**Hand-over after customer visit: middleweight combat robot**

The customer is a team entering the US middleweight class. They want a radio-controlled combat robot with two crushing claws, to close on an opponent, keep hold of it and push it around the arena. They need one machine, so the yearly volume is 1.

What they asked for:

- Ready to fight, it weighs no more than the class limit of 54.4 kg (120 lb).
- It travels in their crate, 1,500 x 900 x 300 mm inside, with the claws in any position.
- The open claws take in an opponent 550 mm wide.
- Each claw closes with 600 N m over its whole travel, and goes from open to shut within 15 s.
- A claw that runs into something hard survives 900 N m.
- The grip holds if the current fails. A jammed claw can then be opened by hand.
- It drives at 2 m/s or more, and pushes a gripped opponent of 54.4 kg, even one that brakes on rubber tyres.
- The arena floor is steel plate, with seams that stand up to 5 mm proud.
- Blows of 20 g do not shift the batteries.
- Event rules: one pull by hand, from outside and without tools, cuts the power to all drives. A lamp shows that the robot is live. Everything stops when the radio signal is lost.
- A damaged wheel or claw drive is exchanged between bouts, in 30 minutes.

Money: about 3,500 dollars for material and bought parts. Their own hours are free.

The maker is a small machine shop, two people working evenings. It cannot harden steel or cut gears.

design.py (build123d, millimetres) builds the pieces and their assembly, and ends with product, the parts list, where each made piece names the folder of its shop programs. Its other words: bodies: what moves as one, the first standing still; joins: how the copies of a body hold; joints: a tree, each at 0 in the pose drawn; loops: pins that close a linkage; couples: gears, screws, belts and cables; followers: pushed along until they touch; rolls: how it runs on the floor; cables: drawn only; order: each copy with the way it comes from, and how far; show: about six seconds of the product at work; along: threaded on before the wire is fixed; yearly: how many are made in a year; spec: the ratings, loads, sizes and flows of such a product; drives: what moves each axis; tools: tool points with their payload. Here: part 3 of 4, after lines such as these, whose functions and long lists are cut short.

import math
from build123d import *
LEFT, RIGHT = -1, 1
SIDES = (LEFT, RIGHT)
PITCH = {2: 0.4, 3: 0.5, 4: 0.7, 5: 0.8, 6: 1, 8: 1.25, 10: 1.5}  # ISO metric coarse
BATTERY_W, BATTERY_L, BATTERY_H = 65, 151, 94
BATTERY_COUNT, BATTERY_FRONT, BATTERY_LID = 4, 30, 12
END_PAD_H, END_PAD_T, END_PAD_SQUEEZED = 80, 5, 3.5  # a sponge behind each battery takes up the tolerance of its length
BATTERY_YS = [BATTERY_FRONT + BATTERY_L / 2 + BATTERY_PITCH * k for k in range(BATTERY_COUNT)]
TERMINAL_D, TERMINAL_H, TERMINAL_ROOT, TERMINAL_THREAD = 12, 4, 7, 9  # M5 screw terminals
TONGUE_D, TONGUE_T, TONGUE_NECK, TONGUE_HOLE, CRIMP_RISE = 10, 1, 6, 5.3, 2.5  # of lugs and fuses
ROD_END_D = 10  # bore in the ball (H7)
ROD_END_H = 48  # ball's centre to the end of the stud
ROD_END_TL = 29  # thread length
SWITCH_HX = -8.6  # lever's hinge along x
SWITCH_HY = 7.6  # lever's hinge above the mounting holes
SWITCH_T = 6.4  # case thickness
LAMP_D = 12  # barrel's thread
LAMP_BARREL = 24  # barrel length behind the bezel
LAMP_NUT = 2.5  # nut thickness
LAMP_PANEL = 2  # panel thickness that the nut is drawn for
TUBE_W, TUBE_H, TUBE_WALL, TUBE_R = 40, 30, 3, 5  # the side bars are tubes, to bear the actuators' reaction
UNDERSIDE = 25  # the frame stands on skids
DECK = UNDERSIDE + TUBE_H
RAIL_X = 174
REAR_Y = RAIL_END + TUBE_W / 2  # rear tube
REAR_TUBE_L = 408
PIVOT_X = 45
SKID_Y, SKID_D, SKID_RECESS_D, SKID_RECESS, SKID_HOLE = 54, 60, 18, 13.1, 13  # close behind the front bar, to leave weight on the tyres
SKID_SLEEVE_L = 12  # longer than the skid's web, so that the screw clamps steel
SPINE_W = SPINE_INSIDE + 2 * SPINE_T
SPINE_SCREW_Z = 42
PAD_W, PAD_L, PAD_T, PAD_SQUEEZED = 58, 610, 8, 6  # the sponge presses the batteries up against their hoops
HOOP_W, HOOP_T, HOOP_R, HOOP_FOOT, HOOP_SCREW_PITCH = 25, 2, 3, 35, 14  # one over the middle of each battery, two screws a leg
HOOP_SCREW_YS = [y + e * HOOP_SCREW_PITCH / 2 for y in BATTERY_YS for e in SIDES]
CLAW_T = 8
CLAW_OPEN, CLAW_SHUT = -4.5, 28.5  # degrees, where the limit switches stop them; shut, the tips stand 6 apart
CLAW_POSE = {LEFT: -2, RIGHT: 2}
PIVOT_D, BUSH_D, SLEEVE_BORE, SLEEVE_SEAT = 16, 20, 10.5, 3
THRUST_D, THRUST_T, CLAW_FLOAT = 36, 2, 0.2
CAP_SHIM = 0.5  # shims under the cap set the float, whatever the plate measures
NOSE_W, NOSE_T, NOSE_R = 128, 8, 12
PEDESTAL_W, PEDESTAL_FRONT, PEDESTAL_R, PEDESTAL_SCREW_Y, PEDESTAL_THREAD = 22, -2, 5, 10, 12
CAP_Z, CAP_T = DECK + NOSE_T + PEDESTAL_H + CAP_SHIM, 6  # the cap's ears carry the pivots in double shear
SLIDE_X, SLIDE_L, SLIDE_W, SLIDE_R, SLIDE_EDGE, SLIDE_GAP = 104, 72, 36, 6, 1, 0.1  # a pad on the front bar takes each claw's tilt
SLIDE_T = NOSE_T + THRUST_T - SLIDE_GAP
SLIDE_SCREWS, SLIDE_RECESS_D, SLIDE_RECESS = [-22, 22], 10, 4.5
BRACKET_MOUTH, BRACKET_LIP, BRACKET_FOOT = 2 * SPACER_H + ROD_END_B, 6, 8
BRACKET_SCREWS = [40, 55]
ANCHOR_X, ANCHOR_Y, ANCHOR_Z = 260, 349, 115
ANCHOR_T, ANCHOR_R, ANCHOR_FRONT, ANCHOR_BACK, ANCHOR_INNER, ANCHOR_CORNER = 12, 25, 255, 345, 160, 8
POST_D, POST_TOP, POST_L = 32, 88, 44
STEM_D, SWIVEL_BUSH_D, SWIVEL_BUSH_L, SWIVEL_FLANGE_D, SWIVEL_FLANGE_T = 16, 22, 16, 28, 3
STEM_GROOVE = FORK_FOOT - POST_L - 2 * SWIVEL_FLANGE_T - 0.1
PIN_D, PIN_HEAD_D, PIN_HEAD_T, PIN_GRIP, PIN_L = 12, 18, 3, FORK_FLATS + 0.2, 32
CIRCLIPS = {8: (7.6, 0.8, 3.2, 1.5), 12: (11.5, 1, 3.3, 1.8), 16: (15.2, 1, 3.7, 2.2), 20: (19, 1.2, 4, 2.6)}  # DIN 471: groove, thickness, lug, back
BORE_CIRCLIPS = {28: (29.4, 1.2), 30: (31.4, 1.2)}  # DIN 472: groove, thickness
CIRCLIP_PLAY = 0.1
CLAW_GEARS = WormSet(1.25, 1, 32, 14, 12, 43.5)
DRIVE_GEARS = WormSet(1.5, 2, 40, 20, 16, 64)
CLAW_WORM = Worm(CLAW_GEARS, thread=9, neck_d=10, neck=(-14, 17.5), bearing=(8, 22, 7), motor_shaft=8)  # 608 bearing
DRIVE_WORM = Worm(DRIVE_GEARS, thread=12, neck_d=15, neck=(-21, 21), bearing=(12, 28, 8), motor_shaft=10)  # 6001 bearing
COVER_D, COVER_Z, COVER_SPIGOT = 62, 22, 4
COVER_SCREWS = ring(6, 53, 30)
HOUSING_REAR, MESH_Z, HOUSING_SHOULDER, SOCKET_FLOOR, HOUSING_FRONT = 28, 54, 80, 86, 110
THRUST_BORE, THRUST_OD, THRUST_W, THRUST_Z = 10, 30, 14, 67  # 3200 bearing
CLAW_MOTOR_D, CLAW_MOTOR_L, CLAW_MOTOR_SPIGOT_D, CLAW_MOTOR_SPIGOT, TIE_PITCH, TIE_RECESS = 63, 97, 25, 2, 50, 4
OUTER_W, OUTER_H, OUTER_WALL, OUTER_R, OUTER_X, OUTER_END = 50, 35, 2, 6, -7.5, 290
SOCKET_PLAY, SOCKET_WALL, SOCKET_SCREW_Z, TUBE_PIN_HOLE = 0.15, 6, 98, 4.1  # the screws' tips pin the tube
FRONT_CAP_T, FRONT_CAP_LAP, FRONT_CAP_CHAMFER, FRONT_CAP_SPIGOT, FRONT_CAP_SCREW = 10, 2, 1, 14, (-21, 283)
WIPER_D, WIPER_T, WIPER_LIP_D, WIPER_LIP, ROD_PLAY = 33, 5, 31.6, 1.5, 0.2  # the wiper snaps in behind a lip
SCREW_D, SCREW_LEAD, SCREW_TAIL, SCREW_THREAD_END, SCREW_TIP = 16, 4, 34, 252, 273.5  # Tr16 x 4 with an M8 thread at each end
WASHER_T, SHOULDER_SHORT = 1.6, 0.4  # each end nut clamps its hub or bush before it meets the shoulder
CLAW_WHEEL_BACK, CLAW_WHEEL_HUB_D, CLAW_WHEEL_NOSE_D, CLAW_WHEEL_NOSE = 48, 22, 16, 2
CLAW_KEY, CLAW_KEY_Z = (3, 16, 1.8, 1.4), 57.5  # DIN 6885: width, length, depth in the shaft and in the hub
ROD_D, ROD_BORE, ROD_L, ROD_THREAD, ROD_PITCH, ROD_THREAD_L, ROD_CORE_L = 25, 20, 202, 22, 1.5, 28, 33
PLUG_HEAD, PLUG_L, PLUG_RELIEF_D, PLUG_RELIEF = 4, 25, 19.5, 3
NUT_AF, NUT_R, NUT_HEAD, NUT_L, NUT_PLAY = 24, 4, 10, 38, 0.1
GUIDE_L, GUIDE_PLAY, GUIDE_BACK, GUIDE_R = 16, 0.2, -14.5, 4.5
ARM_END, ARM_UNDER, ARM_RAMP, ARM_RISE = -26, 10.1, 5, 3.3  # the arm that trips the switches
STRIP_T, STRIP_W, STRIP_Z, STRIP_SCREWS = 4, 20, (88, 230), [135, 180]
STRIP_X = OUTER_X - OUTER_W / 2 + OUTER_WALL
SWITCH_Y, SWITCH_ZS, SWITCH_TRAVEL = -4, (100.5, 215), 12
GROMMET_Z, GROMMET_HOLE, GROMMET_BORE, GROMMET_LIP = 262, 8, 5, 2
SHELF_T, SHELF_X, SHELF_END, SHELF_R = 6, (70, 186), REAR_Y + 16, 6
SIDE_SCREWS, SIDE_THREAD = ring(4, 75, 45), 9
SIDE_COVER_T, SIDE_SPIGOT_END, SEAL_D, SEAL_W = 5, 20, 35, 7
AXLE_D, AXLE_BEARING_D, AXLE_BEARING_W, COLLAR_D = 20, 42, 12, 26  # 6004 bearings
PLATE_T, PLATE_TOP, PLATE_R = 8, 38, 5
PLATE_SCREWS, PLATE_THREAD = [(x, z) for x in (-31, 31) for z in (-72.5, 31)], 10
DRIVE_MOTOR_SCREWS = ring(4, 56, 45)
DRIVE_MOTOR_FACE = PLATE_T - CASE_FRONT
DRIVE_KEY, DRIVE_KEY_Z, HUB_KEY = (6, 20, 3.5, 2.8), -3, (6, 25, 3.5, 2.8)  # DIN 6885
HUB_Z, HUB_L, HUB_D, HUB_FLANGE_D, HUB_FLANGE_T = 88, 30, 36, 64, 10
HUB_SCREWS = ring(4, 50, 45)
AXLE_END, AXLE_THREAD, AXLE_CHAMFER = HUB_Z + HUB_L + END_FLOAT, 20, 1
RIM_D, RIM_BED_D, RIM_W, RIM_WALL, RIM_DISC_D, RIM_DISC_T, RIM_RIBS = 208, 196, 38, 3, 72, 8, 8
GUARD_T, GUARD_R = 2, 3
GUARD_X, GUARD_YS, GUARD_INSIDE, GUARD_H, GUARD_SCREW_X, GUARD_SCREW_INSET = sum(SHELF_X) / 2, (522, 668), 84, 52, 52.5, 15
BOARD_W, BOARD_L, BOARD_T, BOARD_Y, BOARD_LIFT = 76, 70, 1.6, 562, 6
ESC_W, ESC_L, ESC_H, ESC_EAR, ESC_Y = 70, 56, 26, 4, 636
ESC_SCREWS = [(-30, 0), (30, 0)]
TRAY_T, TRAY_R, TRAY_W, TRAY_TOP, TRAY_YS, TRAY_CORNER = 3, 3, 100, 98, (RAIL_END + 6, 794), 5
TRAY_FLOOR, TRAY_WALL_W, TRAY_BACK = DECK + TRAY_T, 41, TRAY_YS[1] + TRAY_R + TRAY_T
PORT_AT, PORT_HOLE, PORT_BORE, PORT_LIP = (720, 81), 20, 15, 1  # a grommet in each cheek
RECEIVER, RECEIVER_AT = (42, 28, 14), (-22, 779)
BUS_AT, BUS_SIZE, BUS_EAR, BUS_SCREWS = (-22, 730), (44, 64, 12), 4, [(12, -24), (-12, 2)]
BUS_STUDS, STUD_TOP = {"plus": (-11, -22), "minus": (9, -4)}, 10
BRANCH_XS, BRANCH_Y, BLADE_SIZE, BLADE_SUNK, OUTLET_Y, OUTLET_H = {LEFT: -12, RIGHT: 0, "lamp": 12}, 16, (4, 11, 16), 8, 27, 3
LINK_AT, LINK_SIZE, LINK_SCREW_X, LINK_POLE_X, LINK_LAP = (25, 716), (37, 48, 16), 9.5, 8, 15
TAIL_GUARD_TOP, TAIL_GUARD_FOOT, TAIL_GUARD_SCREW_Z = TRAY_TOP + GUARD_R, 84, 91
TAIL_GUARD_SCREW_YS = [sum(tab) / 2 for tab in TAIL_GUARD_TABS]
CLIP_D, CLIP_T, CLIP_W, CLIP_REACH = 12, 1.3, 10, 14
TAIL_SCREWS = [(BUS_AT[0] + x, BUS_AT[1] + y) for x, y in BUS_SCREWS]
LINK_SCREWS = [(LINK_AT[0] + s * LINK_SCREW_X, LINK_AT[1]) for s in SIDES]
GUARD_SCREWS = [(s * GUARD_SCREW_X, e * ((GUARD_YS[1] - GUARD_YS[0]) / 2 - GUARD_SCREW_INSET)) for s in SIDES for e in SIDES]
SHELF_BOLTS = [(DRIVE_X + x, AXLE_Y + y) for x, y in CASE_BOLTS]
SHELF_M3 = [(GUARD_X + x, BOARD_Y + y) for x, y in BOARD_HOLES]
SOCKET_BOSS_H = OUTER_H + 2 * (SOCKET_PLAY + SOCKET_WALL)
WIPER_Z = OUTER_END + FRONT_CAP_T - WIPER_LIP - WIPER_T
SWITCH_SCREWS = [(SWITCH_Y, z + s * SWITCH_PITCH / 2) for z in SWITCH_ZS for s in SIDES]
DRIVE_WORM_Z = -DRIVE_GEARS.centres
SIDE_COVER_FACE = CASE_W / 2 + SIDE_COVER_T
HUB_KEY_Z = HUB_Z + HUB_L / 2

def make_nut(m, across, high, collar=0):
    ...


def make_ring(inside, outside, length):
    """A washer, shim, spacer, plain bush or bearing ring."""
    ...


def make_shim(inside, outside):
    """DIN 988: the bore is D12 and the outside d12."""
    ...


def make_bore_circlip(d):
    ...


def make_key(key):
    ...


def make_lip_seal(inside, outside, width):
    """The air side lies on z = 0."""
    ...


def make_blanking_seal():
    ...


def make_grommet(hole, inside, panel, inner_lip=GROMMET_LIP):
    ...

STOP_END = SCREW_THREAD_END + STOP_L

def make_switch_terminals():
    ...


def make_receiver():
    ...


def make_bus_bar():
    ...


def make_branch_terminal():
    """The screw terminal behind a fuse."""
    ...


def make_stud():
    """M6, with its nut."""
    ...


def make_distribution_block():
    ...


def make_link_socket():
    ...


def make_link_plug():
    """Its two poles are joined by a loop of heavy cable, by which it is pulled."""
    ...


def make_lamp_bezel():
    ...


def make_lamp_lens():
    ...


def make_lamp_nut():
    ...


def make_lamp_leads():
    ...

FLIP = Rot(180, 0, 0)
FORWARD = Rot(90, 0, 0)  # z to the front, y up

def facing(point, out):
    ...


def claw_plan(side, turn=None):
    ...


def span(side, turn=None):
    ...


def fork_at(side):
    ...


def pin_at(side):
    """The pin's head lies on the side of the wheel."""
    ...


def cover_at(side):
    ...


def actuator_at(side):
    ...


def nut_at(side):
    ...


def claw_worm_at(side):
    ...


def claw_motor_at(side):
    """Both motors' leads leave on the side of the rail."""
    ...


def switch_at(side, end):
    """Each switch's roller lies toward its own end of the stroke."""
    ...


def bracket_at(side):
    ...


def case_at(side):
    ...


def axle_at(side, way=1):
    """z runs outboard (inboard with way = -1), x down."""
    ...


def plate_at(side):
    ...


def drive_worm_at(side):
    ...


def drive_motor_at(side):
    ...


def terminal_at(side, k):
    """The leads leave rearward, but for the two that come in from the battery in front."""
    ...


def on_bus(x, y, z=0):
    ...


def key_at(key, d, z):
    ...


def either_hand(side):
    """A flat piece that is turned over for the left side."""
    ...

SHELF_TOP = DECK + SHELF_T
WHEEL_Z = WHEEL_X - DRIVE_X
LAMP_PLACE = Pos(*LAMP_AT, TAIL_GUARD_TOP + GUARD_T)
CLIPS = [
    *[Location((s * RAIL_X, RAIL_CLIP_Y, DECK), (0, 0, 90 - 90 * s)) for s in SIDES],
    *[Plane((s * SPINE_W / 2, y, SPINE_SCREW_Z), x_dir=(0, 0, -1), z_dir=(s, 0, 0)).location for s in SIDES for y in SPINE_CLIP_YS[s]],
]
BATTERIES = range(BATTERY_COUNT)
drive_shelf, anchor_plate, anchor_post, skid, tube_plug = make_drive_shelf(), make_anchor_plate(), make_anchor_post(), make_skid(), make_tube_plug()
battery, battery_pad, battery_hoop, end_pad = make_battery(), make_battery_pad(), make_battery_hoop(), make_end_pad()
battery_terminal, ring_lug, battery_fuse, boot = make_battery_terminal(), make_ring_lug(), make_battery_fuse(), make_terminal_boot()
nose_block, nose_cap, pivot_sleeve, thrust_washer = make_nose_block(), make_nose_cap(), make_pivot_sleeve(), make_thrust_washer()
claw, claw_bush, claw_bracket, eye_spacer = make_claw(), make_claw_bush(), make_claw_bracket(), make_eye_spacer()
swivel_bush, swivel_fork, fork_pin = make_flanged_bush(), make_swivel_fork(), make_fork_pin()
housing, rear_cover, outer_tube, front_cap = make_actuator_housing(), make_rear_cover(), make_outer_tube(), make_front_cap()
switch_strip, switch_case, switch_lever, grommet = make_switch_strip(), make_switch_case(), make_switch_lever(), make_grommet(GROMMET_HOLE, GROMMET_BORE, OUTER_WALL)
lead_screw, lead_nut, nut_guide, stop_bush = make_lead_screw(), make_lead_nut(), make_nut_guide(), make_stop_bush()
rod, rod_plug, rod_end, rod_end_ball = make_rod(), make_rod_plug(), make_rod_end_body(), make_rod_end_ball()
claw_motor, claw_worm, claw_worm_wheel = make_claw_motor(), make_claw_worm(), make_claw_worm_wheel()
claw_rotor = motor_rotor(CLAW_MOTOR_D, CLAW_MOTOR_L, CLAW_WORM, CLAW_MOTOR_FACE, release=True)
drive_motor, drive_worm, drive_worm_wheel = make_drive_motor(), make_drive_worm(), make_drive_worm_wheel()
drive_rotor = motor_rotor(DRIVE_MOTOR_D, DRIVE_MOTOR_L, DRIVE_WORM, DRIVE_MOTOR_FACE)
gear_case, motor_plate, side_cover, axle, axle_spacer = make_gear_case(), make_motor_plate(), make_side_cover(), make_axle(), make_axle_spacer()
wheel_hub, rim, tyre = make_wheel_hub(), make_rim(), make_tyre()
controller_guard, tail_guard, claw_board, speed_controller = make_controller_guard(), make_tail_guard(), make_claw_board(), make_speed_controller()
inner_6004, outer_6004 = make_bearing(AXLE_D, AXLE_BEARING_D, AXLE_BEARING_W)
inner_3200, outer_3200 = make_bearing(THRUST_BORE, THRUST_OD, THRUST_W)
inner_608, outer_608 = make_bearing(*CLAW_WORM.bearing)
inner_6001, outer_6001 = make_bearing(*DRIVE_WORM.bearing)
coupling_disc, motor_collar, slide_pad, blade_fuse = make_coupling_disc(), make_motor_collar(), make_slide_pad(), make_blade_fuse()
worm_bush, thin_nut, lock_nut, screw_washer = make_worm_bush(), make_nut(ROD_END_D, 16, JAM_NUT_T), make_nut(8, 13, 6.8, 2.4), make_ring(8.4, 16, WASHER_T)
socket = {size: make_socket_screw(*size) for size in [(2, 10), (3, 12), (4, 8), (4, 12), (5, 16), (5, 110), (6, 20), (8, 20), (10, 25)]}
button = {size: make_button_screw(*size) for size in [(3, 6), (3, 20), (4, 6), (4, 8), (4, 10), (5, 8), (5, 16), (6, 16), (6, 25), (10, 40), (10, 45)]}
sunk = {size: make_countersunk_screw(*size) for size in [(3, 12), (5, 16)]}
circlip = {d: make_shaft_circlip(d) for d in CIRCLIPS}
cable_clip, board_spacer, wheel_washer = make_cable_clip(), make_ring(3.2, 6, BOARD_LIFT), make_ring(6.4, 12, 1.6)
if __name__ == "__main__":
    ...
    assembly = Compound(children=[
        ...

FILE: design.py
        *[Pos(0, 0, DECK + SHELF_T / 2) * either_hand(s) * drive_shelf for s in SIDES],  # Drive shelf
        *[Pos(0, 0, DECK + ANCHOR_T / 2) * either_hand(s) * anchor_plate for s in SIDES],  # Anchor plate
        *[Pos(s * ANCHOR_X, ANCHOR_Y, POST_TOP) * anchor_post for s in SIDES],  # Anchor post
        *[Plane((s * REAR_TUBE_L / 2, REAR_Y, UNDERSIDE + TUBE_H / 2), x_dir=(0, 1, 0), z_dir=(s, 0, 0)).location * tube_plug for s in SIDES],  # Tube plug
        *[Pos(s * RAIL_X, SKID_Y, 0) * skid for s in SIDES],  # Skid
        *[Pos(s * RAIL_X, SKID_Y, UNDERSIDE - SKID_SLEEVE_L) * make_ring(SLEEVE_BORE, SKID_HOLE, SKID_SLEEVE_L) for s in SIDES],  # Skid sleeve
        *[Pos(s * RAIL_X, SKID_Y, UNDERSIDE - SKID_SLEEVE_L) * FLIP * socket[10, 25] for s in SIDES],  # Skid screw

        Pos(0, sum(BATTERY_YS) / BATTERY_COUNT, UNDERSIDE) * battery_pad,  # Battery pad-1
        *[Pos(0, y, UNDERSIDE + PAD_SQUEEZED) * battery for y in BATTERY_YS],  # Battery
        *[Location((0, y + BATTERY_L / 2, UNDERSIDE + PAD_T + END_PAD_H / 2), (-90, 0, 0)) * end_pad for y in BATTERY_YS],  # End pad
        *[terminal_at(s, k) * battery_terminal for s in SIDES for k in BATTERIES],  # Battery terminal
        *[terminal_at(LEFT, k) * Pos(0, 0, TERMINAL_H) * ring_lug for k in BATTERIES],  # Ring lug
        *[terminal_at(RIGHT, k) * Pos(0, 0, TERMINAL_H) * battery_fuse for k in BATTERIES],  # Battery fuse
        *[terminal_at(s, k) * Pos(0, 0, TERMINAL_H + TONGUE_T) * button[5, 8] for s in SIDES for k in BATTERIES],  # Terminal screw
        *[terminal_at(LEFT, k) * boot for k in BATTERIES],  # Minus boot
        *[terminal_at(RIGHT, k) * boot for k in BATTERIES],  # Plus boot
        *[Pos(0, y, 0) * battery_hoop for y in BATTERY_YS],  # Battery hoop
        *[facing((s * (SPINE_W / 2 + HOOP_T), y, SPINE_SCREW_Z), (s, 0, 0)) * button[4, 6] for s in SIDES for y in HOOP_SCREW_YS],  # Hoop screw

        Pos(0, 0, DECK) * nose_block,  # Nose block-1
        Pos(0, 0, CAP_Z) * nose_cap,  # Nose cap-1
        Pos(0, PEDESTAL_SCREW_Y, CAP_Z + CAP_T) * button[6, 16],  # Nose screw-1
        *[Pos(s * PIVOT_X, 0, DECK + NOSE_T - SLEEVE_SEAT) * pivot_sleeve for s in SIDES],  # Pivot sleeve
        *[Pos(s * PIVOT_X, 0, CAP_Z + SLEEVE_SEAT - CAP_SHIM) * make_shim(10, PIVOT_D) for s in SIDES],  # Pivot shim
        Pos(0, PEDESTAL_SCREW_Y, CAP_Z - CAP_SHIM) * make_shim(6, 12),  # Nose shim-1
        *[Pos(s * PIVOT_X, 0, z) * thrust_washer for s in SIDES for z in (DECK + NOSE_T, CAP_Z - THRUST_T)],  # Thrust washer
        *[Pos(s * PIVOT_X, 0, CAP_Z + CAP_T) * button[10, 40] for s in SIDES],  # Pivot screw
        *[Pos(s * SLIDE_X, 0, DECK) * slide_pad for s in SIDES],  # Slide pad
        *[Pos(s * (SLIDE_X + x), 0, DECK + SLIDE_T - SLIDE_RECESS) * button[5, 16] for s in SIDES for x in SLIDE_SCREWS],  # Slide screw
        *[claw_plan(s) * either_hand(s) * claw for s in SIDES],  # Claw
        *[claw_plan(s) * claw_bush for s in SIDES],  # Claw bush
        *[bracket_at(s) * claw_bracket for s in SIDES],  # Claw bracket
        *[bracket_at(s) * Pos(x, 0, BRACKET_FOOT) * button[6, 25] for s in SIDES for x in BRACKET_SCREWS],  # Bracket screw
        *[bracket_at(s) * Pos(x, 0, -CLAW_T) * FLIP * make_nut(6, 10, 5.2, 1.8) for s in SIDES for x in BRACKET_SCREWS],  # Bracket nut
        *[bracket_at(s) * place * eye_spacer for s in SIDES for place in (Pos(), Pos(0, 0, BRACKET_MOUTH) * FLIP)],  # Eye spacer
        *[bracket_at(s) * Pos(0, 0, BRACKET_MOUTH / 2) * FORWARD * rod_end_ball for s in SIDES],  # Rod end ball
        *[bracket_at(s) * Pos(0, 0, BRACKET_MOUTH + BRACKET_LIP) * button[10, 45] for s in SIDES],  # Eye bolt
        *[bracket_at(s) * Pos(0, 0, -CLAW_T) * FLIP * thin_nut for s in SIDES],  # Eye lock nut

        *[Pos(s * ANCHOR_X, ANCHOR_Y, POST_TOP) * place * swivel_bush for s in SIDES for place in (Pos(), Pos(0, 0, -POST_L) * FLIP)],  # Swivel bush
        *[fork_at(s) * swivel_fork for s in SIDES],  # Swivel fork
        *[fork_at(s) * Pos(0, 0, STEM_GROOVE - CIRCLIPS[STEM_D][1]) * circlip[STEM_D] for s in SIDES],  # Fork circlip
        *[pin_at(s) * fork_pin for s in SIDES],  # Fork pin
        *[pin_at(s) * Pos(0, 0, PIN_GRIP) * Rot(0, 0, 90) * circlip[PIN_D] for s in SIDES],  # Pin circlip

        *[actuator_at(s) * housing for s in SIDES],  # Actuator housing
        *[cover_at(s) * rear_cover for s in SIDES],  # Rear cover
        *[cover_at(s) * Pos(*p, COVER_Z) * FLIP * sunk[3, 12] for s in SIDES for p in COVER_SCREWS],  # Cover screw
        *[actuator_at(s) * Pos(0, 0, THRUST_Z) * outer_3200 for s in SIDES],  # Thrust bearing outer
        *[actuator_at(s) * Pos(0, 0, THRUST_Z) * inner_3200 for s in SIDES],  # Thrust bearing inner
        *[actuator_at(s) * Pos(0, 0, THRUST_Z + THRUST_W) * make_bore_circlip(THRUST_OD) for s in SIDES],  # Bearing circlip
        *[actuator_at(s) * lead_screw for s in SIDES],  # Lead screw
        *[actuator_at(s) * key_at(CLAW_KEY, THRUST_BORE, CLAW_KEY_Z) * make_key(CLAW_KEY) for s in SIDES],  # Screw key
        *[actuator_at(s) * Pos(0, 0, MESH_Z) * claw_worm_wheel for s in SIDES],  # Claw worm wheel
        *[actuator_at(s) * Pos(0, 0, CLAW_WHEEL_BACK) * FLIP * screw_washer for s in SIDES],  # Screw washer
        *[actuator_at(s) * Pos(0, 0, CLAW_WHEEL_BACK - WASHER_T) * FLIP * lock_nut for s in SIDES],  # Screw lock nut
        *[actuator_at(s) * Pos(0, 0, SCREW_THREAD_END) * stop_bush for s in SIDES],  # Stop bush
        *[actuator_at(s) * Pos(0, 0, STOP_END) * screw_washer for s in SIDES],  # Stop washer
        *[actuator_at(s) * Pos(0, 0, STOP_END + WASHER_T) * lock_nut for s in SIDES],  # Stop nut
        *[claw_motor_at(s) * claw_motor for s in SIDES],  # Claw motor
        *[claw_motor_at(s) * claw_rotor for s in SIDES],  # Claw rotor
        *[claw_motor_at(s) * Pos(0, e * TIE_PITCH / 2, CLAW_MOTOR_L - TIE_RECESS) * socket[5, 110] for s in SIDES for e in SIDES],  # Tie bolt
        *[claw_worm_at(s) * claw_worm for s in SIDES],  # Claw worm
        *[claw_worm_at(s) * Pos(0, 0, CLAW_WORM.shoulder) * outer_608 for s in SIDES],  # Claw worm bearing outer
        *[claw_worm_at(s) * Pos(0, 0, CLAW_WORM.shoulder) * inner_608 for s in SIDES],  # Claw worm bearing inner
        *[claw_worm_at(s) * Pos(0, 0, CLAW_WORM.groove) * circlip[CLAW_WORM.shaft] for s in SIDES],  # Claw worm circlip
        *[claw_worm_at(s) * motor_collar for s in SIDES],  # Motor collar
        *[place * coupling_disc for s in SIDES for place in (claw_worm_at(s) * Pos(0, 0, CLAW_WORM.disc), drive_worm_at(s) * Pos(0, 0, DRIVE_WORM.disc))],  # Coupling disc
        *[claw_worm_at(s) * Pos(0, 0, CLAW_WORM.journal[0]) * worm_bush for s in SIDES],  # Claw worm bush
        *[nut_at(s) * lead_nut for s in SIDES],  # Lead nut
        *[nut_at(s) * nut_guide for s in SIDES],  # Nut guide
        *[nut_at(s) * Pos(0, 0, GUIDE_L) * rod for s in SIDES],  # Rod
        *[nut_at(s) * Pos(0, 0, GUIDE_L + ROD_L) * rod_plug for s in SIDES],  # Rod plug
        *[nut_at(s) * Pos(0, 0, GUIDE_L + ROD_L + PLUG_HEAD) * thin_nut for s in SIDES],  # Jam nut
        *[cover_at(s) * Pos(0, 0, span(s)) * rod_end for s in SIDES],  # Rod end
        *[actuator_at(s) * outer_tube for s in SIDES],  # Outer tube
        *[actuator_at(s) * facing((OUTER_X, e * SOCKET_BOSS_H / 2, SOCKET_SCREW_Z), (0, e, 0)) * button[4, 8] for s in SIDES for e in SIDES],  # Tube screw
        *[actuator_at(s) * front_cap for s in SIDES],  # Front cap
        *[actuator_at(s) * facing((FRONT_CAP_SCREW[0], e * OUTER_H / 2, FRONT_CAP_SCREW[1]), (0, e, 0)) * button[4, 10] for s in SIDES for e in SIDES],  # Cap screw
        *[actuator_at(s) * Pos(0, 0, WIPER_Z) * make_lip_seal(ROD_D, WIPER_D, WIPER_T) for s in SIDES],  # Rod wiper
        *[actuator_at(s) * switch_strip for s in SIDES],  # Switch strip
        *[actuator_at(s) * facing((STRIP_X - OUTER_WALL, 0, z), (-1, 0, 0)) * button[3, 6] for s in SIDES for z in STRIP_SCREWS],  # Strip screw
        *[switch_at(s, end) * switch_case for s in SIDES for end in (0, 1)],  # Limit switch
        *[switch_at(s, end) * switch_lever for s in SIDES for end in (0, 1)],  # Switch lever
        *[switch_at(s, end) * make_switch_terminals() for s in SIDES for end in (0, 1)],  # Switch terminals
        *[actuator_at(s) * facing((STRIP_X + STRIP_T + SWITCH_T, *p), (1, 0, 0)) * socket[2, 10] for s in SIDES for p in SWITCH_SCREWS],  # Switch screw
        *[actuator_at(s) * facing((STRIP_X - OUTER_WALL, 0, GROMMET_Z), (-1, 0, 0)) * grommet for s in SIDES],  # Grommet

        *[case_at(s) * gear_case for s in SIDES],  # Gear case
        *[Pos(s * x, y, DECK) * FLIP * socket[8, 20] for s in SIDES for x, y in SHELF_BOLTS],  # Case bolt
        *[axle_at(s, way) * side_cover for s in SIDES for way in SIDES],  # Side cover
        *[axle_at(s, way) * Pos(*p, SIDE_COVER_FACE) * socket[4, 12] for s in SIDES for way in SIDES for p in SIDE_SCREWS],  # Side screw
        *[axle_at(s, way) * Pos(0, 0, SIDE_SPIGOT_END) * outer_6004 for s in SIDES for way in SIDES],  # Axle bearing outer
        *[axle_at(s, way) * Pos(0, 0, SIDE_SPIGOT_END) * inner_6004 for s in SIDES for way in SIDES],  # Axle bearing inner
        *[axle_at(s) * Pos(0, 0, SIDE_COVER_FACE) * FLIP * make_lip_seal(AXLE_D, SEAL_D, SEAL_W) for s in SIDES],  # Axle seal
        *[axle_at(s, -1) * Pos(0, 0, SIDE_COVER_FACE) * FLIP * make_blanking_seal() for s in SIDES],  # Blanking seal
        *[axle_at(s) * axle for s in SIDES],  # Axle
        *[axle_at(s) * key_at(DRIVE_KEY, AXLE_D, DRIVE_KEY_Z) * make_key(DRIVE_KEY) for s in SIDES],  # Gear key
        *[axle_at(s) * drive_worm_wheel for s in SIDES],  # Drive worm wheel
        *[axle_at(s) * axle_spacer for s in SIDES],  # Axle spacer
        *[plate_at(s) * motor_plate for s in SIDES],  # Motor plate
        *[plate_at(s) * Pos(*p, PLATE_T) * socket[5, 16] for s in SIDES for p in PLATE_SCREWS],  # Plate screw
        *[plate_at(s) * Pos(x, y + DRIVE_WORM_Z) * FLIP * sunk[5, 16] for s in SIDES for x, y in DRIVE_MOTOR_SCREWS],  # Motor screw
        *[drive_motor_at(s) * drive_motor for s in SIDES],  # Drive motor
        *[drive_worm_at(s) * Pos(0, 0, DRIVE_MOTOR_FACE) * drive_rotor for s in SIDES],  # Drive rotor
        *[drive_worm_at(s) * drive_worm for s in SIDES],  # Drive worm
        *[drive_worm_at(s) * Pos(0, 0, DRIVE_WORM.shoulder) * outer_6001 for s in SIDES],  # Drive worm bearing outer
        *[drive_worm_at(s) * Pos(0, 0, DRIVE_WORM.shoulder) * inner_6001 for s in SIDES],  # Drive worm bearing inner
        *[drive_worm_at(s) * Pos(0, 0, DRIVE_WORM.groove) * circlip[DRIVE_WORM.shaft] for s in SIDES],  # Drive worm circlip
        *[drive_worm_at(s) * Pos(0, 0, DRIVE_WORM.groove) * make_bore_circlip(DRIVE_WORM.bearing_d) for s in SIDES],  # Case circlip
        *[drive_worm_at(s) * Pos(0, 0, DRIVE_WORM.journal[0]) * worm_bush for s in SIDES],  # Drive worm bush
        *[axle_at(s) * Pos(0, 0, HUB_Z - CIRCLIPS[AXLE_D][1]) * circlip[AXLE_D] for s in SIDES],  # Axle circlip
        *[axle_at(s) * key_at(HUB_KEY, AXLE_D, HUB_KEY_Z) * make_key(HUB_KEY) for s in SIDES],  # Hub key
        *[axle_at(s) * Pos(0, 0, HUB_Z) * wheel_hub for s in SIDES],  # Wheel hub
        *[axle_at(s) * Pos(0, 0, AXLE_END) * make_ring(8.4, 24, 2) for s in SIDES],  # Hub washer
        *[axle_at(s) * Pos(0, 0, AXLE_END + 2) * socket[8, 20] for s in SIDES],  # Hub screw
        *[axle_at(s) * Pos(0, 0, WHEEL_Z) * rim for s in SIDES],  # Rim
        *[axle_at(s) * Pos(0, 0, WHEEL_Z) * tyre for s in SIDES],  # Tyre
        *[axle_at(s) * Pos(*p, WHEEL_Z + RIM_DISC_T / 2) * wheel_washer for s in SIDES for p in HUB_SCREWS],  # Wheel washer
        *[axle_at(s) * Pos(*p, WHEEL_Z + RIM_DISC_T / 2 + 1.6) * socket[6, 20] for s in SIDES for p in HUB_SCREWS],  # Wheel screw

        *[Pos(s * GUARD_X, ESC_Y, SHELF_TOP) * speed_controller for s in SIDES],  # Speed controller
        *[Pos(s * GUARD_X + x, ESC_Y + y, SHELF_TOP + ESC_EAR) * socket[4, 8] for s in SIDES for x, y in ESC_SCREWS],  # Controller screw

        *[Pos(s * x, y, SHELF_TOP) * board_spacer for s in SIDES for x, y in SHELF_M3],  # Board spacer
        *[Pos(s * GUARD_X, BOARD_Y, SHELF_TOP + BOARD_LIFT) * claw_board for s in SIDES],  # Claw board
        *[Pos(s * x, y, SHELF_TOP + BOARD_LIFT + BOARD_T) * socket[3, 12] for s in SIDES for x, y in SHELF_M3],  # Board screw
        *[Pos(s * GUARD_X, sum(GUARD_YS) / 2, SHELF_TOP) * controller_guard for s in SIDES],  # Controller guard
        *[Pos(s * GUARD_X + x, sum(GUARD_YS) / 2 + y, SHELF_TOP + GUARD_T) * button[4, 6] for s in SIDES for x, y in GUARD_SCREWS],  # Guard screw
        *[facing((s * TRAY_W / 2, *PORT_AT), (s, 0, 0)) * make_grommet(PORT_HOLE, PORT_BORE, TRAY_T, PORT_LIP) for s in SIDES],  # Tray grommet
        Pos(*RECEIVER_AT, TRAY_FLOOR) * make_receiver(),  # Receiver-1
        Pos(*BUS_AT, TRAY_FLOOR) * make_distribution_block(),  # Distribution block-1
        *[Pos(on_bus(*p)) * make_stud() for p in BUS_STUDS.values()],  # Stud terminal
        Pos(*BUS_AT, TRAY_FLOOR) * make_bus_bar(),  # Bus bar-1
        *[Pos(on_bus(x, OUTLET_Y, -BUS_SIZE[2])) * make_branch_terminal() for x in BRANCH_XS.values()],  # Branch terminal
        *[Pos(on_bus(BRANCH_XS[s], BRANCH_Y, -BLADE_SUNK)) * blade_fuse for s in SIDES],  # Claw fuse
        Pos(on_bus(BRANCH_XS["lamp"], BRANCH_Y, -BLADE_SUNK)) * blade_fuse,  # Lamp fuse-1
        *[Pos(*p, TRAY_FLOOR + BUS_EAR) * socket[4, 8] for p in TAIL_SCREWS],  # Tail screw
        Pos(*LINK_AT, TRAY_FLOOR) * make_link_socket(),  # Link socket-1
        *[Pos(*p, TRAY_FLOOR + LINK_SIZE[2]) * button[3, 20] for p in LINK_SCREWS],  # Link screw
        Pos(LINK_AT[0], LINK_AT[1] + LINK_SIZE[1] / 2, TRAY_FLOOR + LINK_SIZE[2] / 2) * make_link_plug(),  # Link plug-1
        Pos() * tail_guard,  # Tail guard-1
        *[facing((s * (TRAY_W / 2 + GUARD_T), y, TAIL_GUARD_SCREW_Z), (s, 0, 0)) * button[4, 6] for s in SIDES for y in TAIL_GUARD_SCREW_YS],  # Tail guard screw
        LAMP_PLACE * make_lamp_bezel(),  # Lamp bezel-1
        LAMP_PLACE * make_lamp_lens(),  # Lamp lens-1
        LAMP_PLACE * make_lamp_nut(),  # Lamp nut-1
        LAMP_PLACE * make_lamp_leads(),  # Lamp leads-1
        *[place * cable_clip for place in CLIPS],  # Cable clip
        *[place * Pos(0, 0, 2 * CLIP_T) * button[3, 6] for place in CLIPS],  # Clip screw
    ])


# ======== The product
def made(folder, material, finish, threads=None):
    return {"folder": folder, "material": material, "finish": finish, **({"threads": threads} if threads else {})}


def bought(name, material, finish, grams, threads=None, **more):
    return {"bought": name, "material": material, "finish": finish, "grams": grams, **({"threads": threads} if threads else {}), **more}


def thread(male, d, pitch, z0, z1, at=(0, 0)):
    return {"male": male, "d": d, "pitch": pitch, "from": [*at, z0], "to": [*at, z1]}


FRAME_STEEL, FRAME_PAINT = "structural steel S355", "#1c1b1a paint"
ALUMINIUM, BLACK_ANODISED, BRONZE, TOUGH_STEEL = "aluminium 6061-T6", "black anodised", "phosphor bronze", "alloy steel 42CrMo4"
BATTERY = "sealed high-rate lead-acid battery 12 V 7 Ah, 151 x 65 x 94, M5 screw terminals"
BUS = "power distribution block 150 A, two M6 stud terminals and three fused branches"
CLAW_MOTOR = "brushed DC motor 63 mm, 24 V 170 W, 4800 rpm, 0.34 N m, ball bearings, tang shaft"
DRIVE_MOTOR = "brushed DC motor 77 mm, 24 V 250 W, 3800 rpm, 0.63 N m, ball bearings, tang shaft"
LEAD_SCREW = "lead screw Tr16 x 4, rolled, ends machined, with bronze screw-in nut"
WHEEL = "wheel 254 x 38, solid rubber tyre on a white PP rim"
ROD_END = "rod end M10, male, right-hand, bore 10, 14 kN"
SWITCH = "subminiature microswitch with lever, roller, 20 x 10, 5 A, solder"
BEARING_3200 = "double-row angular contact ball bearing 3200 2RS, 10 x 30 x 14"
LAMP = "panel indicator lamp 12 mm, LED, 24 V DC, red"
# Threads in metal, the rods' M22 too, are set with medium thread locker; screws that pass through plastics carry a nylon patch instead.
# The gearboxes' covers and motor plates are bedded on liquid gasket.
SCREWS = {
    "Skid screw": "ISO4762 M10x25", "Hoop screw": "ISO7380 M4x6", "Nose screw": "ISO7380 M6x16", "Pivot screw": "ISO7380 M10x40",
    "Terminal screw": "ISO7380 M5x8", "Slide screw": "ISO7380 M5x16", "Bracket screw": "ISO7380 M6x25", "Bracket nut": "ISO7040 M6",
    "Eye bolt": "ISO7380 M10x45", "Eye lock nut": "ISO4035 M10", "Cover screw": "ISO10642 M3x12", "Screw washer": "ISO7089 M8",
    "Screw lock nut": "ISO7040 M8", "Stop washer": "ISO7089 M8", "Stop nut": "ISO7040 M8", "Tie bolt": "ISO4762 M5x110", "Jam nut": "ISO4035 M10", "Tube screw": "ISO7380 M4x8",
    "Cap screw": "ISO7380 M4x10", "Strip screw": "ISO7380 M3x6", "Switch screw": "ISO4762 M2x10", "Case bolt": "ISO4762 M8x20",
    "Side screw": "ISO4762 M4x12", "Plate screw": "ISO4762 M5x16", "Motor screw": "ISO10642 M5x16", "Hub screw": "ISO4762 M8x20",
    "Wheel washer": "ISO7089 M6", "Wheel screw": "ISO4762 M6x20", "Controller screw": "ISO4762 M4x8", "Board screw": "ISO4762 M3x12",
    "Guard screw": "ISO7380 M4x6", "Tail screw": "ISO4762 M4x8", "Link screw": "ISO7380 M3x20", "Tail guard screw": "ISO7380 M4x6", "Clip screw": "ISO7380 M3x6",
}
PIECES = {
    "Front bar": made("front_bar", FRAME_STEEL, FRAME_PAINT),
    "Rear tube": made("rear_tube", FRAME_STEEL, FRAME_PAINT),
    "Side rail": made("side_rail", FRAME_STEEL, FRAME_PAINT),
    "Skid boss": made("skid_boss", FRAME_STEEL, FRAME_PAINT),
    "Spine": made("spine", "mild steel S235", FRAME_PAINT),
    "Tail tray": made("tail_tray", "mild steel S235", FRAME_PAINT),
    "Drive shelf": made("drive_shelf", FRAME_STEEL, FRAME_PAINT),
    "Anchor plate": made("anchor_plate", FRAME_STEEL, FRAME_PAINT),
    "Anchor post": made("anchor_post", FRAME_STEEL, FRAME_PAINT),
    "Skid": made("skid", "HDPE", "black plastic"),
    "Battery pad": made("battery_pad", "foam", "black foam"),
    "End pad": made("end_pad", "foam", "black foam"),
    "Battery hoop": made("battery_hoop", "mild steel S235", FRAME_PAINT),
    "Nose block": made("nose_block", "aluminium 7075-T6", "aluminium"),
    "Nose cap": made("nose_cap", "aluminium 7075-T6", "aluminium"),
    "Pivot sleeve": made("pivot_sleeve", TOUGH_STEEL, "steel"),
    "Thrust washer": made("thrust_washer", BRONZE, "bronze"),
    "Slide pad": made("slide_pad", "acetal (POM)", "black plastic"),
    "Claw": made("claw", "wear steel 450 HB", "blackened steel"),
    "Claw bush": made("claw_bush", BRONZE, "bronze"),
    "Claw bracket": made("claw_bracket", "steel C45", "blackened steel"),
    "Eye spacer": made("eye_spacer", BRONZE, "bronze"),
    "Swivel fork": made("swivel_fork", TOUGH_STEEL, "blackened steel"),
    "Fork pin": made("fork_pin", TOUGH_STEEL, "steel"),
    "Actuator housing": made("actuator_housing", ALUMINIUM, BLACK_ANODISED),
    "Rear cover": made("rear_cover", ALUMINIUM, BLACK_ANODISED),
    "Outer tube": made("outer_tube", "aluminium 6063-T6", "#343330 anodised"),
    "Front cap": made("front_cap", "acetal (POM)", "black plastic"),
    "Switch strip": made("switch_strip", "aluminium 5052-H32", "aluminium"),
    "Nut guide": made("nut_guide", "acetal (POM)", "white plastic"),
    "Rod": made("rod", "stainless steel 304", "stainless steel", [thread(False, ROD_THREAD, ROD_PITCH, 0, ROD_THREAD_L), thread(False, ROD_THREAD, ROD_PITCH, ROD_L, ROD_L - ROD_THREAD_L)]),
    "Rod plug": made("rod_plug", "steel C45", "zinc steel", [thread(True, ROD_THREAD, ROD_PITCH, -PLUG_L, -PLUG_RELIEF), thread(False, ROD_END_D, PITCH[10], PLUG_HEAD, -PLUG_L)]),
    "Stop bush": made("stop_bush", BRONZE, "bronze"),
    "Motor collar": made("motor_collar", ALUMINIUM, BLACK_ANODISED),
    "Coupling disc": made("coupling_disc", BRONZE, "bronze"),
    "Gear case": made("gear_case", ALUMINIUM, BLACK_ANODISED),
    "Side cover": made("side_cover", ALUMINIUM, BLACK_ANODISED),
    "Motor plate": made("motor_plate", ALUMINIUM, BLACK_ANODISED),
    "Axle": made("axle", TOUGH_STEEL, "steel"),
    "Axle spacer": made("axle_spacer", "steel C45", "steel"),
    "Wheel hub": made("wheel_hub", "aluminium 7075-T6", "aluminium"),
    "Controller guard": made("controller_guard", "PC", "clear"),
    "Tail guard": made("tail_guard", "PC", "clear"),
    "Claw board": made("claw_board", "FR4", "green plastic"),
    "Battery": bought(BATTERY, "ABS", "black plastic", 2500),
    "Battery terminal": bought(BATTERY, "brass", "nickel", 9, [thread(False, 5, PITCH[5], TERMINAL_H, TERMINAL_H - TERMINAL_THREAD)]),
    "Ring lug": bought("crimp ring terminal M5, insulated, 6 mm2", "copper", "black plastic", 3),
    "Battery fuse": bought("bolt-on cable fuse 50 A 32 V, insulated, M5 tongue, crimp for 6 mm2", "copper", "black plastic", 12),
    "Plus boot": bought("terminal boot for an M5 battery terminal, red", "rubber", "#b01828 plastic", 2),
    "Minus boot": bought("terminal boot for an M5 battery terminal, black", "rubber", "black rubber", 2),
    "Claw worm": bought("worm shaft, module 1.25, 1 start, right hand, case-hardened and ground, ends machined", "case-hardening steel 16MnCr5", "steel", 39),
    "Claw worm wheel": bought("throated worm wheel, module 1.25, 32 teeth, for 1 start, CuSn12, bored 10 H7 with keyway", BRONZE, "bronze", 146),
    "Drive worm": bought("worm shaft, module 1.5, 2 starts, right hand, case-hardened and ground, ends machined", "case-hardening steel 16MnCr5", "steel", 100),
    "Drive worm wheel": bought("throated worm wheel, module 1.5, 40 teeth, for 2 starts, CuSn12, bored 20 H7 with keyway", BRONZE, "bronze", 405),
    "Claw motor": bought(CLAW_MOTOR, "steel", "#101010 paint", 900),
    "Claw rotor": bought(CLAW_MOTOR, "steel", "steel", 400),
    "Drive motor": bought(DRIVE_MOTOR, "steel", "#101010 paint", 1500, [thread(False, 5, PITCH[5], 0, 11, p) for p in DRIVE_MOTOR_SCREWS]),
    "Drive rotor": bought(DRIVE_MOTOR, "steel", "steel", 700),
    "Lead screw": bought(LEAD_SCREW, "steel C45", "steel", 270, [thread(True, 8, PITCH[8], SCREW_TAIL, CLAW_WHEEL_BACK), thread(True, 8, PITCH[8], SCREW_TIP, STOP_END)]),
    "Lead nut": bought(LEAD_SCREW, "bronze", "bronze", 75, [thread(True, ROD_THREAD, ROD_PITCH, NUT_L, NUT_HEAD + 2)]),
    "Rod end": bought(ROD_END, "zinc steel", "zinc steel", 37, [thread(True, ROD_END_D, PITCH[10], -ROD_END_H, ROD_END_TL - ROD_END_H)]),
    "Rod end ball": bought(ROD_END, "bearing steel", "chrome", 17),
    "Limit switch": bought(SWITCH, "pbt", "black plastic", 1.3),
    "Switch terminals": bought(SWITCH, "brass", "silver-plated", 0.28),
    "Switch lever": bought(SWITCH, "stainless steel 301", "stainless steel", 0.25),
    "Rim": bought(WHEEL, "PP", "white plastic", 300),
    "Tyre": bought(WHEEL, "rubber", "black rubber", 780),
    "Thrust bearing outer": bought(BEARING_3200, "bearing steel", "steel", 38),
    "Thrust bearing inner": bought(BEARING_3200, "bearing steel", "steel", 13),
    **{f"{name} bearing {part}": {"bought": f"BEARING {size}"} for name, size in (("Axle", 6004), ("Claw worm", 608), ("Drive worm", 6001)) for part in ("inner", "outer")},
    "Swivel bush": bought("flanged sintered bush 16 x 22 x 16, flange 28 x 3", "sintered bronze", "bronze", 24),
    **{f"{name} worm bush": bought("sintered bronze bush 8 x 12 x 12", "sintered bronze", "bronze", 5) for name in ("Claw", "Drive")},
    "Axle seal": bought("rotary shaft seal 20 x 35 x 7, type A, nbr", "rubber", "black rubber", 10),
    "Blanking seal": bought("end cap seal 35 x 7, nbr", "rubber", "black rubber", 10),
    "Rod wiper": bought("rod wiper 25 x 33 x 5, nbr", "rubber", "black rubber", 4),
    "Grommet": bought("rubber grommet for an 8 mm hole, 8 x 5, 2 mm panel", "rubber", "black rubber", 0.5),
    "Tray grommet": bought("push-in rubber grommet for a 20 mm hole, bore 15, 3 mm panel", "rubber", "black rubber", 2),
    "Tube plug": bought("ribbed end plug for tube 40 x 30, wall 2.5 to 4", "polyethylene", "black plastic", 7),
    "Cable clip": bought("nylon P-clip 12 mm, 10 wide, M3, black", "pa6", "black plastic", 1, flexible=True),
    **{name: bought(f"shaft circlip DIN 471 {d} x {CIRCLIPS[d][1]}, groove {CIRCLIPS[d][0]} x {CIRCLIPS[d][1] + CIRCLIP_PLAY:.1f}", "spring steel", "blackened steel", round(d ** 2 / 320, 2), flexible=True)
       for name, d in (("Pin circlip", PIN_D), ("Fork circlip", STEM_D), ("Axle circlip", AXLE_D), ("Claw worm circlip", CLAW_WORM.shaft), ("Drive worm circlip", DRIVE_WORM.shaft))},
    **{name: bought(f"bore circlip DIN 472 {d} x {BORE_CIRCLIPS[d][1]}, groove {BORE_CIRCLIPS[d][0]} x {BORE_CIRCLIPS[d][1] + CIRCLIP_PLAY:.1f}", "spring steel", "blackened steel", 2, flexible=True)
       for name, d in (("Bearing circlip", THRUST_OD), ("Case circlip", DRIVE_WORM.bearing_d))},
    **{name: bought(f"parallel key DIN6885 A {key[0]} x {key[0]} x {key[1]}, steel C45", "steel C45", "steel", round(key[0] ** 2 * key[1] * 0.0074, 1))
       for name, key in (("Screw key", CLAW_KEY), ("Gear key", DRIVE_KEY), ("Hub key", HUB_KEY))},
    "Pivot shim": bought("shim ring 10 x 16 x 0.5, steel, DIN 988", "steel", "steel", 0.5),
    "Nose shim": bought("shim ring 6 x 12 x 0.5, steel, DIN 988", "steel", "steel", 0.3),
    "Hub washer": bought("large or penny washer ISO7093 M8, 24 x 2, zinc steel", "steel", "zinc steel", 6),
    "Skid sleeve": bought("steel compression sleeve for M10, 10.5 x 13 x 12", "steel", "zinc steel", 4),
    "Board spacer": bought("plain aluminium spacer M3 x 6", "aluminium", "aluminium", 0.5),
    "Speed controller": bought("reversing speed controller for brushed motors, 24 V 60 A, settable current limit, 5 V output, radio pulse input, fail-safe, with fan", "ABS", "#d8301c plastic", 120),
    "Receiver": bought("radio receiver 2.4 GHz, 4 channels, 5 V, fail-safe", "ABS", "black plastic", 12),
    "Distribution block": bought(BUS, "PA6-GF30", "black plastic", 42),
    "Stud terminal": bought(BUS, "brass", "nickel", 6),
    "Bus bar": bought(BUS, "brass", "nickel", 6),
    "Branch terminal": bought(BUS, "brass", "nickel", 2.5),
    "Claw fuse": bought("mini blade fuse 15 A 32 V", "PA6", "#2060c0 plastic", 0.6),
    "Lamp fuse": bought("mini blade fuse 1 A 32 V", "PA6", "black plastic", 0.6),
    "Link socket": bought("two-pole power connector SB50, 120 A, socket of the removable link", "PC", "#d8301c plastic", 35),
    "Link plug": bought("removable link: two-pole power plug SB50, 120 A, with a loop of 16 mm2", "PC", "#d8301c plastic", 45),
    "Lamp bezel": bought(LAMP, "brass, nickel-plated", "nickel", 11.8, [thread(True, LAMP_D, 1, 0, 2 - LAMP_BARREL)]),
    "Lamp lens": bought(LAMP, "pc", "red plastic", 0.21),
    "Lamp nut": bought(LAMP, "brass, nickel-plated", "nickel", 1.7, [thread(False, LAMP_D, 1, -LAMP_PANEL, -LAMP_PANEL - LAMP_NUT)]),
    "Lamp leads": bought(LAMP, "copper in pvc", "black plastic", 0.56),
    **{name: {"bought": size} for name, size in SCREWS.items()},
}

# Copies on each side, where there is more than one
PER_SIDE = {
    "Battery terminal": BATTERY_COUNT, "Terminal screw": BATTERY_COUNT, "Hoop screw": len(HOOP_SCREW_YS), "Slide screw": 2, "Coupling disc": 2,
    "Thrust washer": 2, "Bracket screw": 2, "Bracket nut": 2, "Eye spacer": 2, "Swivel bush": 2, "Cover screw": 6, "Tie bolt": 2,
    "Tube screw": 2, "Cap screw": 2, "Strip screw": 2, "Limit switch": 2, "Switch lever": 2, "Switch terminals": 2, "Switch screw": 4, "Case bolt": 4, "Side cover": 2, "Side screw": 8,
    "Axle bearing outer": 2, "Axle bearing inner": 2, "Plate screw": 4, "Motor screw": 4, "Wheel washer": 4, "Wheel screw": 4, "Controller screw": 2,
    "Board spacer": 4, "Board screw": 4, "Guard screw": 4, "Tail guard screw": 2,
}
HAND = {LEFT: "left", RIGHT: "right"}
Z_UP, Z_DOWN = [0, 0, 1], [0, 0, -1]


def of(side, *names):
    """All copies of these pieces on one side."""
    return [f"{name}-{k + 1 + (side > 0) * PER_SIDE.get(name, 1)}" for name in names for k in range(PER_SIDE.get(name, 1))]


def one(side, name, k=0):
    return of(side, name)[k]


def both(*names):
    return of(LEFT, *names) + of(RIGHT, *names)


def every(name, count):
    return [f"{name}-{k + 1}" for k in range(count)]


def point(place, *local):
    return list((place * Pos(*local)).position)


def way(place, *local):
    return list((place * Pos(*local)).position - place.position)


def put(copies, come_from=None, travel=0, **more):
    return {"put": copies if isinstance(copies, list) else [copies], **({"from": come_from, "travel": travel} if come_from else {}), **more}


def bodies(s):
    h = HAND[s]
    return {
        f"{h} claw": of(s, "Claw", "Claw bush", "Claw bracket", "Bracket screw", "Bracket nut", "Eye spacer", "Rod end ball", "Eye bolt", "Eye lock nut"),
        f"{h} fork": of(s, "Swivel fork", "Fork circlip", "Fork pin", "Pin circlip"),
        f"{h} actuator": of(s, "Actuator housing", "Rear cover", "Cover screw", "Thrust bearing outer", "Bearing circlip", "Claw motor", "Tie bolt", "Claw worm bush", "Claw worm bearing outer", "Motor collar",
                            "Outer tube", "Tube screw", "Front cap", "Cap screw", "Rod wiper", "Switch strip", "Strip screw", "Limit switch", "Switch terminals", "Switch screw", "Grommet"),
        f"{h} rod": of(s, "Lead nut", "Nut guide", "Rod", "Rod plug", "Jam nut", "Rod end"),
        f"{h} screw": of(s, "Lead screw", "Thrust bearing inner", "Screw key", "Claw worm wheel", "Screw washer", "Screw lock nut", "Stop bush", "Stop washer", "Stop nut"),
        f"{h} claw rotor": of(s, "Claw rotor", "Claw worm", "Claw worm bearing inner", "Claw worm circlip") + [one(s, "Coupling disc", 0)],
        f"{h} open switch": [one(s, "Switch lever", 0)],
        f"{h} shut switch": [one(s, "Switch lever", 1)],
        f"{h} wheel": of(s, "Axle", "Axle bearing inner", "Gear key", "Drive worm wheel", "Axle spacer", "Axle circlip", "Hub key", "Wheel hub", "Hub washer", "Hub screw", "Rim", "Tyre", "Wheel washer", "Wheel screw"),
        f"{h} drive rotor": of(s, "Drive rotor", "Drive worm", "Drive worm bearing inner", "Drive worm circlip") + [one(s, "Coupling disc", 1)],
    }


def joint(name, kind, on, place, axis, limits=None, at=(0, 0, 0)):
    return {"name": name, "type": kind, "on": on, "moves": name, "at": point(place, *at), "axis": way(place, *axis), **({"range": limits} if limits else {})}


def joints(s):
    h = HAND[s]
    return [
        joint(f"{h} claw", "hinge", "frame", claw_plan(s), (0, 0, -s), [CLAW_OPEN - CLAW_POSE[s], CLAW_SHUT - CLAW_POSE[s]]),
        # Fork and actuator have no stops of their own: the claw swings them through 4 and 1.4 degrees
        joint(f"{h} fork", "hinge", "frame", fork_at(s), Z_UP),
        joint(f"{h} actuator", "hinge", f"{h} fork", fork_at(s), (1, 0, 0)),
        joint(f"{h} rod", "slide", f"{h} actuator", nut_at(s), Z_UP, [span(s, CLAW_OPEN) - span(s), span(s, CLAW_SHUT) - span(s)]),
        joint(f"{h} screw", "hinge", f"{h} actuator", actuator_at(s), Z_UP, at=(0, 0, THRUST_Z + THRUST_W / 2)),
        joint(f"{h} claw rotor", "hinge", f"{h} actuator", claw_motor_at(s), Z_UP),
        *[joint(f"{h} {name} switch", "hinge", f"{h} actuator", switch_at(s, end), Z_DOWN, [0, SWITCH_TRAVEL], (SWITCH_HX, SWITCH_HY, SWITCH_T / 2)) for end, name in enumerate(("open", "shut"))],
        joint(f"{h} wheel", "hinge", "frame", case_at(s), (1, 0, 0)),
        joint(f"{h} drive rotor", "hinge", "frame", drive_motor_at(s), Z_UP),
    ]


def couples(s):
    h = HAND[s]
    return [
        {"follows": f"{h} screw", "drive": f"{h} rod", "ratio": -360 / SCREW_LEAD, "between": of(s, "Lead screw", "Lead nut"), "unit": True},
        {"follows": f"{h} claw rotor", "drive": f"{h} screw", "ratio": -CLAW_GEARS.ratio, "between": of(s, "Claw worm", "Claw worm wheel")},
        {"follows": f"{h} drive rotor", "drive": f"{h} wheel", "ratio": DRIVE_GEARS.ratio, "between": of(s, "Drive worm", "Drive worm wheel")},
    ]


def joins(s):
    """The frame's seams are MIG fillet welds."""
    welds = [("Side rail", "Front bar-1"), ("Side rail", "Rear tube-1"), ("Skid boss", one(s, "Side rail")), ("Drive shelf", "Rear tube-1"),
             ("Drive shelf", one(s, "Side rail")), ("Anchor plate", one(s, "Side rail")), ("Anchor post", one(s, "Anchor plate"))]
    pressed = [("Claw bush", "Claw"), ("Swivel bush", "Anchor post"), ("Claw worm bush", "Actuator housing"), ("Drive worm bush", "Gear case"), ("Axle bearing inner", "Axle"),
               ("Claw worm bearing inner", "Claw worm"), ("Drive worm bearing inner", "Drive worm")]
    return [
        *[[one(s, name), other, "weld"] for name, other in welds],
        *[[copy, one(s, seat), "press"] for name, seat in pressed for copy in of(s, name)],
        [one(s, "Tube plug"), "Rear tube-1", "press"],  # by ribs
        [one(s, "Blanking seal"), one(s, "Side cover", 0), "press"], [one(s, "Axle seal"), one(s, "Side cover", 1), "press"],  # their rubber is sold 0.2 over size
        [one(s, "Grommet"), one(s, "Outer tube"), "snap"], [one(s, "Rod wiper"), one(s, "Front cap"), "snap"], [one(s, "Tray grommet"), "Tail tray-1", "snap"],
    ]


def frame_steps():
    return [
        put("Front bar-1"), put(both("Side rail"), [0, 1, 0], 30), put("Rear tube-1", [0, 1, 0], 30), put("Spine-1", Z_DOWN, 50), put("Tail tray-1", Z_UP, 20),
        put(both("Skid boss"), Z_DOWN, 35), put(both("Drive shelf"), Z_UP, 20), put(both("Anchor plate"), Z_UP, 20), put(both("Anchor post"), Z_UP, 40),
        *[put(of(s, "Tube plug"), [s, 0, 0], 20) for s in SIDES],
        put([one(s, "Swivel bush", 0) for s in SIDES], Z_UP, 20), put([one(s, "Swivel bush", 1) for s in SIDES], Z_DOWN, 20),
        put(both("Skid"), Z_DOWN, 20), put(both("Skid sleeve"), Z_DOWN, 30), put(both("Skid screw"), Z_DOWN, 40),
        put(both("Slide pad"), Z_UP, 20), put(both("Slide screw"), Z_UP, 25), put(both("Swivel fork"), Z_UP, 60), put(both("Fork circlip"), Z_DOWN, 10),
    ]


def worm_group(s, name, toward_motor):
    return {"group": f"{HAND[s]} {name.lower()}", "steps": [
        put(of(s, name)), put(of(s, f"{name} bearing inner", f"{name} bearing outer"), toward_motor, 20), put(of(s, f"{name} circlip"), toward_motor, 10)]}


def drive_steps(s):
    """The actuator's anchor stands outboard of the tyre, so the wheel goes on and comes off with its gearbox."""
    h, out, back, front = HAND[s], [s, 0, 0], [-s, 0, 0], [0, -1, 0]

    def bearing(k):
        return [one(s, "Axle bearing inner", k), one(s, "Axle bearing outer", k)]

    return [
        {"group": f"{h} axle", "steps": [put(of(s, "Axle")), put(of(s, "Gear key"), Z_DOWN, 10), put(of(s, "Drive worm wheel"), back, 45), put(of(s, "Axle spacer"), back, 25),
                                         put(bearing(0), back, 20), put(bearing(1), out, 100)]},
        worm_group(s, "Drive worm", front),
        {"group": f"{h} drive motor", "steps": [put(of(s, "Drive motor", "Drive rotor")), put(of(s, "Motor plate"), [0, 1, 0], 35), put(of(s, "Motor screw"), [0, 1, 0], 25)]},
        {"group": f"{h} gearbox", "steps": [
            put(of(s, "Gear case")), put(of(s, "Drive worm bush"), front, 85),
            put(one(s, "Side cover", 0), back, 25), put(of(s, "Side screw")[:4], back, 20), put(f"@{h} axle", out, 80),
            put(one(s, "Side cover", 1), out, 100), put(of(s, "Side screw")[4:], out, 20), put(of(s, "Blanking seal"), back, 10), put(of(s, "Axle seal"), out, 85),
            put(f"@{h} drive worm", front, 85, lead=DRIVE_GEARS.lead, at=point(drive_worm_at(s))), put(of(s, "Case circlip"), front, 25), put(one(s, "Coupling disc", 1), front, 20),
            put(f"@{h} drive motor", front, 20), put(of(s, "Plate screw"), front, 25),
            put(of(s, "Axle circlip"), out, 40), put(of(s, "Hub key"), Z_DOWN, 10), put(of(s, "Wheel hub"), out, 35), put(of(s, "Hub washer"), out, 10), put(of(s, "Hub screw"), out, 25),
            *wheel_steps(s)]},
        {"put": [f"@{h} gearbox"], "path": [[0, 0, 40], [0, 50, 0], [0, 0, 130]]}, put(of(s, "Case bolt"), Z_DOWN, 40),
    ]


def wheel_steps(s):
    return [put(of(s, "Rim", "Tyre"), [s, 0, 0], 50), put(of(s, "Wheel washer"), [s, 0, 0], 25), put(of(s, "Wheel screw"), [s, 0, 0], 30)]


def claw_steps(s):
    return [
        {"group": f"{HAND[s]} claw plate", "steps": [put(of(s, "Claw")), put(of(s, "Claw bush"), Z_UP, 15)]},
        put(of(s, "Pivot sleeve"), Z_UP, 20), put(one(s, "Thrust washer", 0), Z_UP, 25), put(f"@{HAND[s]} claw plate", Z_UP, 70), put(one(s, "Thrust washer", 1), Z_UP, 15),
    ]


def actuator_steps(s):
    h, at = HAND[s], actuator_at(s)
    ahead, astern, top, bottom, flank, other = (way(at, *v) for v in ((0, 0, 1), (0, 0, -1), (0, 1, 0), (0, -1, 0), (-1, 0, 0), (1, 0, 0)))
    return [
        worm_group(s, "Claw worm", top),
        {"group": f"{h} switch strip", "steps": [
            put(of(s, "Switch strip")), *[put([one(s, name, k) for name in ("Limit switch", "Switch lever", "Switch terminals")], other, 10) for k in (0, 1)], put(of(s, "Switch screw"), other, 15)]},
        {"group": f"{h} outer tube", "steps": [put(of(s, "Outer tube")), put(f"@{h} switch strip", astern, 150), put(of(s, "Strip screw"), flank, 10), put(of(s, "Grommet"), flank, 10)]},
        {"group": f"{h} front cap", "steps": [put(of(s, "Front cap")), put(of(s, "Rod wiper"), ahead, 10)]},
        {"group": f"{h} screw drive", "steps": [
            put(of(s, "Actuator housing")), put(of(s, "Claw worm bush"), top, 65),
            put(of(s, "Thrust bearing inner", "Thrust bearing outer"), ahead, 35), put(of(s, "Bearing circlip"), ahead, 20),
            put(of(s, "Lead screw", "Lead nut"), ahead, 75), {"put": of(s, "Screw key"), "path": [way(at, 4, 0, 0), way(at, 0, 0, -45)]},
            put(of(s, "Claw worm wheel"), astern, 45), put(of(s, "Screw washer"), astern, 25), put(of(s, "Screw lock nut"), astern, 25),
            put(of(s, "Rear cover"), astern, 15), put(of(s, "Cover screw"), astern, 20),
            put(f"@{h} claw worm", top, 65, lead=CLAW_GEARS.lead, at=point(claw_worm_at(s))), put(of(s, "Motor collar"), top, 15), put(one(s, "Coupling disc", 0), top, 20),
            put(of(s, "Claw motor", "Claw rotor"), top, 15), put(of(s, "Tie bolt"), top, 115),
            put(of(s, "Nut guide"), ahead, 185), put(of(s, "Stop bush"), ahead, 25), put(of(s, "Stop washer"), ahead, 20), put(of(s, "Stop nut"), ahead, 20),
            put(of(s, "Rod"), ahead, 170), put(of(s, "Rod plug"), ahead, 30)]},
        {"group": f"{h} actuator", "steps": [
            put(f"@{h} outer tube"), put(f"@{h} screw drive", astern, 260, aside={lever: way(at, 0, -ARM_RISE, 0) for lever in of(s, "Switch lever")}),
            put(one(s, "Tube screw", 0), bottom, 10), put(one(s, "Tube screw", 1), top, 10),
            put(f"@{h} front cap", ahead, 70), put(one(s, "Cap screw", 0), bottom, 15), put(one(s, "Cap screw", 1), top, 15),
            put(f"@{h} rod end", ahead, 30)]},
        put(one(s, "Eye spacer", 0), Z_UP, 20), put(f"@{h} actuator", Z_UP, 90), put(of(s, "Fork pin"), way(pin_at(s), 0, 0, -1), 35), put(of(s, "Pin circlip"), way(pin_at(s), 0, 0, 1), 10),
        put(one(s, "Eye spacer", 1), Z_UP, 20), put(of(s, "Claw bracket"), Z_UP, 40), put(of(s, "Bracket screw"), Z_UP, 30), put(of(s, "Bracket nut"), Z_DOWN, 12),
        put(of(s, "Eye bolt"), Z_UP, 50), put(of(s, "Eye lock nut"), Z_DOWN, 10),  # 20 N m on the bolt, for the bronze spacers
    ]


def rod_end_group(s):
    return {"group": f"{HAND[s]} rod end", "steps": [put(of(s, "Rod end", "Rod end ball")), put(of(s, "Jam nut"), way(actuator_at(s), 0, 0, -1), 35)]}


def battery_steps():
    """The hoops are on before a lead is; each terminal is covered as soon as it is wired."""
    return [
        put("Battery pad-1", Z_UP, 40),
        *[step for k in BATTERIES for step in (
            {"group": f"battery {k + 1}", "steps": [put([f"Battery-{k + 1}", *[one(s, "Battery terminal", k) for s in SIDES]]), put(f"End pad-{k + 1}", [0, 1, 0], 10)]},
            put(f"@battery {k + 1}", Z_UP, 110))],
        put(every("Battery hoop", BATTERY_COUNT), Z_UP, 100), *[put(of(s, "Hoop screw"), [s, 0, 0], 10) for s in SIDES],
        *[put(copies, Z_UP, 15) for s, end, boot in ((RIGHT, "Battery fuse", "Plus boot"), (LEFT, "Ring lug", "Minus boot"))
          for copies in (every(end, BATTERY_COUNT), of(s, "Terminal screw"), every(boot, BATTERY_COUNT))],
        *[put(every(name, len(CLIPS))[k:k + 2], come_from, 12) for k, come_from in ((0, Z_UP), (2, [-1, 0, 0]), (4, [1, 0, 0])) for name in ("Cable clip", "Clip screw")],
    ]


def control_steps():
    return [
        put(both("Speed controller"), Z_UP, 20), put(both("Controller screw"), Z_UP, 35), put(both("Board spacer"), Z_UP, 20), put(both("Claw board"), Z_UP, 20), put(both("Board screw"), Z_UP, 20),
        put(["Receiver-1", "Link socket-1"], Z_UP, 45), put(["Distribution block-1", "Bus bar-1", *every("Stud terminal", 2), *every("Branch terminal", len(BRANCH_XS))], Z_UP, 45),
        put(every("Tail screw", 2) + every("Link screw", 2), Z_UP, 30), put(both("Claw fuse") + ["Lamp fuse-1"], Z_UP, 30), *[put(of(s, "Tray grommet"), [s, 0, 0], 10) for s in SIDES],
        put(both("Controller guard"), Z_UP, 60), put(both("Guard screw"), Z_UP, 15),
        {"group": "tail guard", "steps": [put("Tail guard-1"), put(["Lamp bezel-1", "Lamp lens-1", "Lamp leads-1"], Z_UP, 45), put("Lamp nut-1", Z_DOWN, 45)]},
        {"put": ["@tail guard"], "path": [[0, 0, 15], [0, 15, 0], [0, 0, 55]]}, *[put(of(s, "Tail guard screw"), [s, 0, 0], 10) for s in SIDES],
    ]


BEND = 3.3  # least radius, in diameters
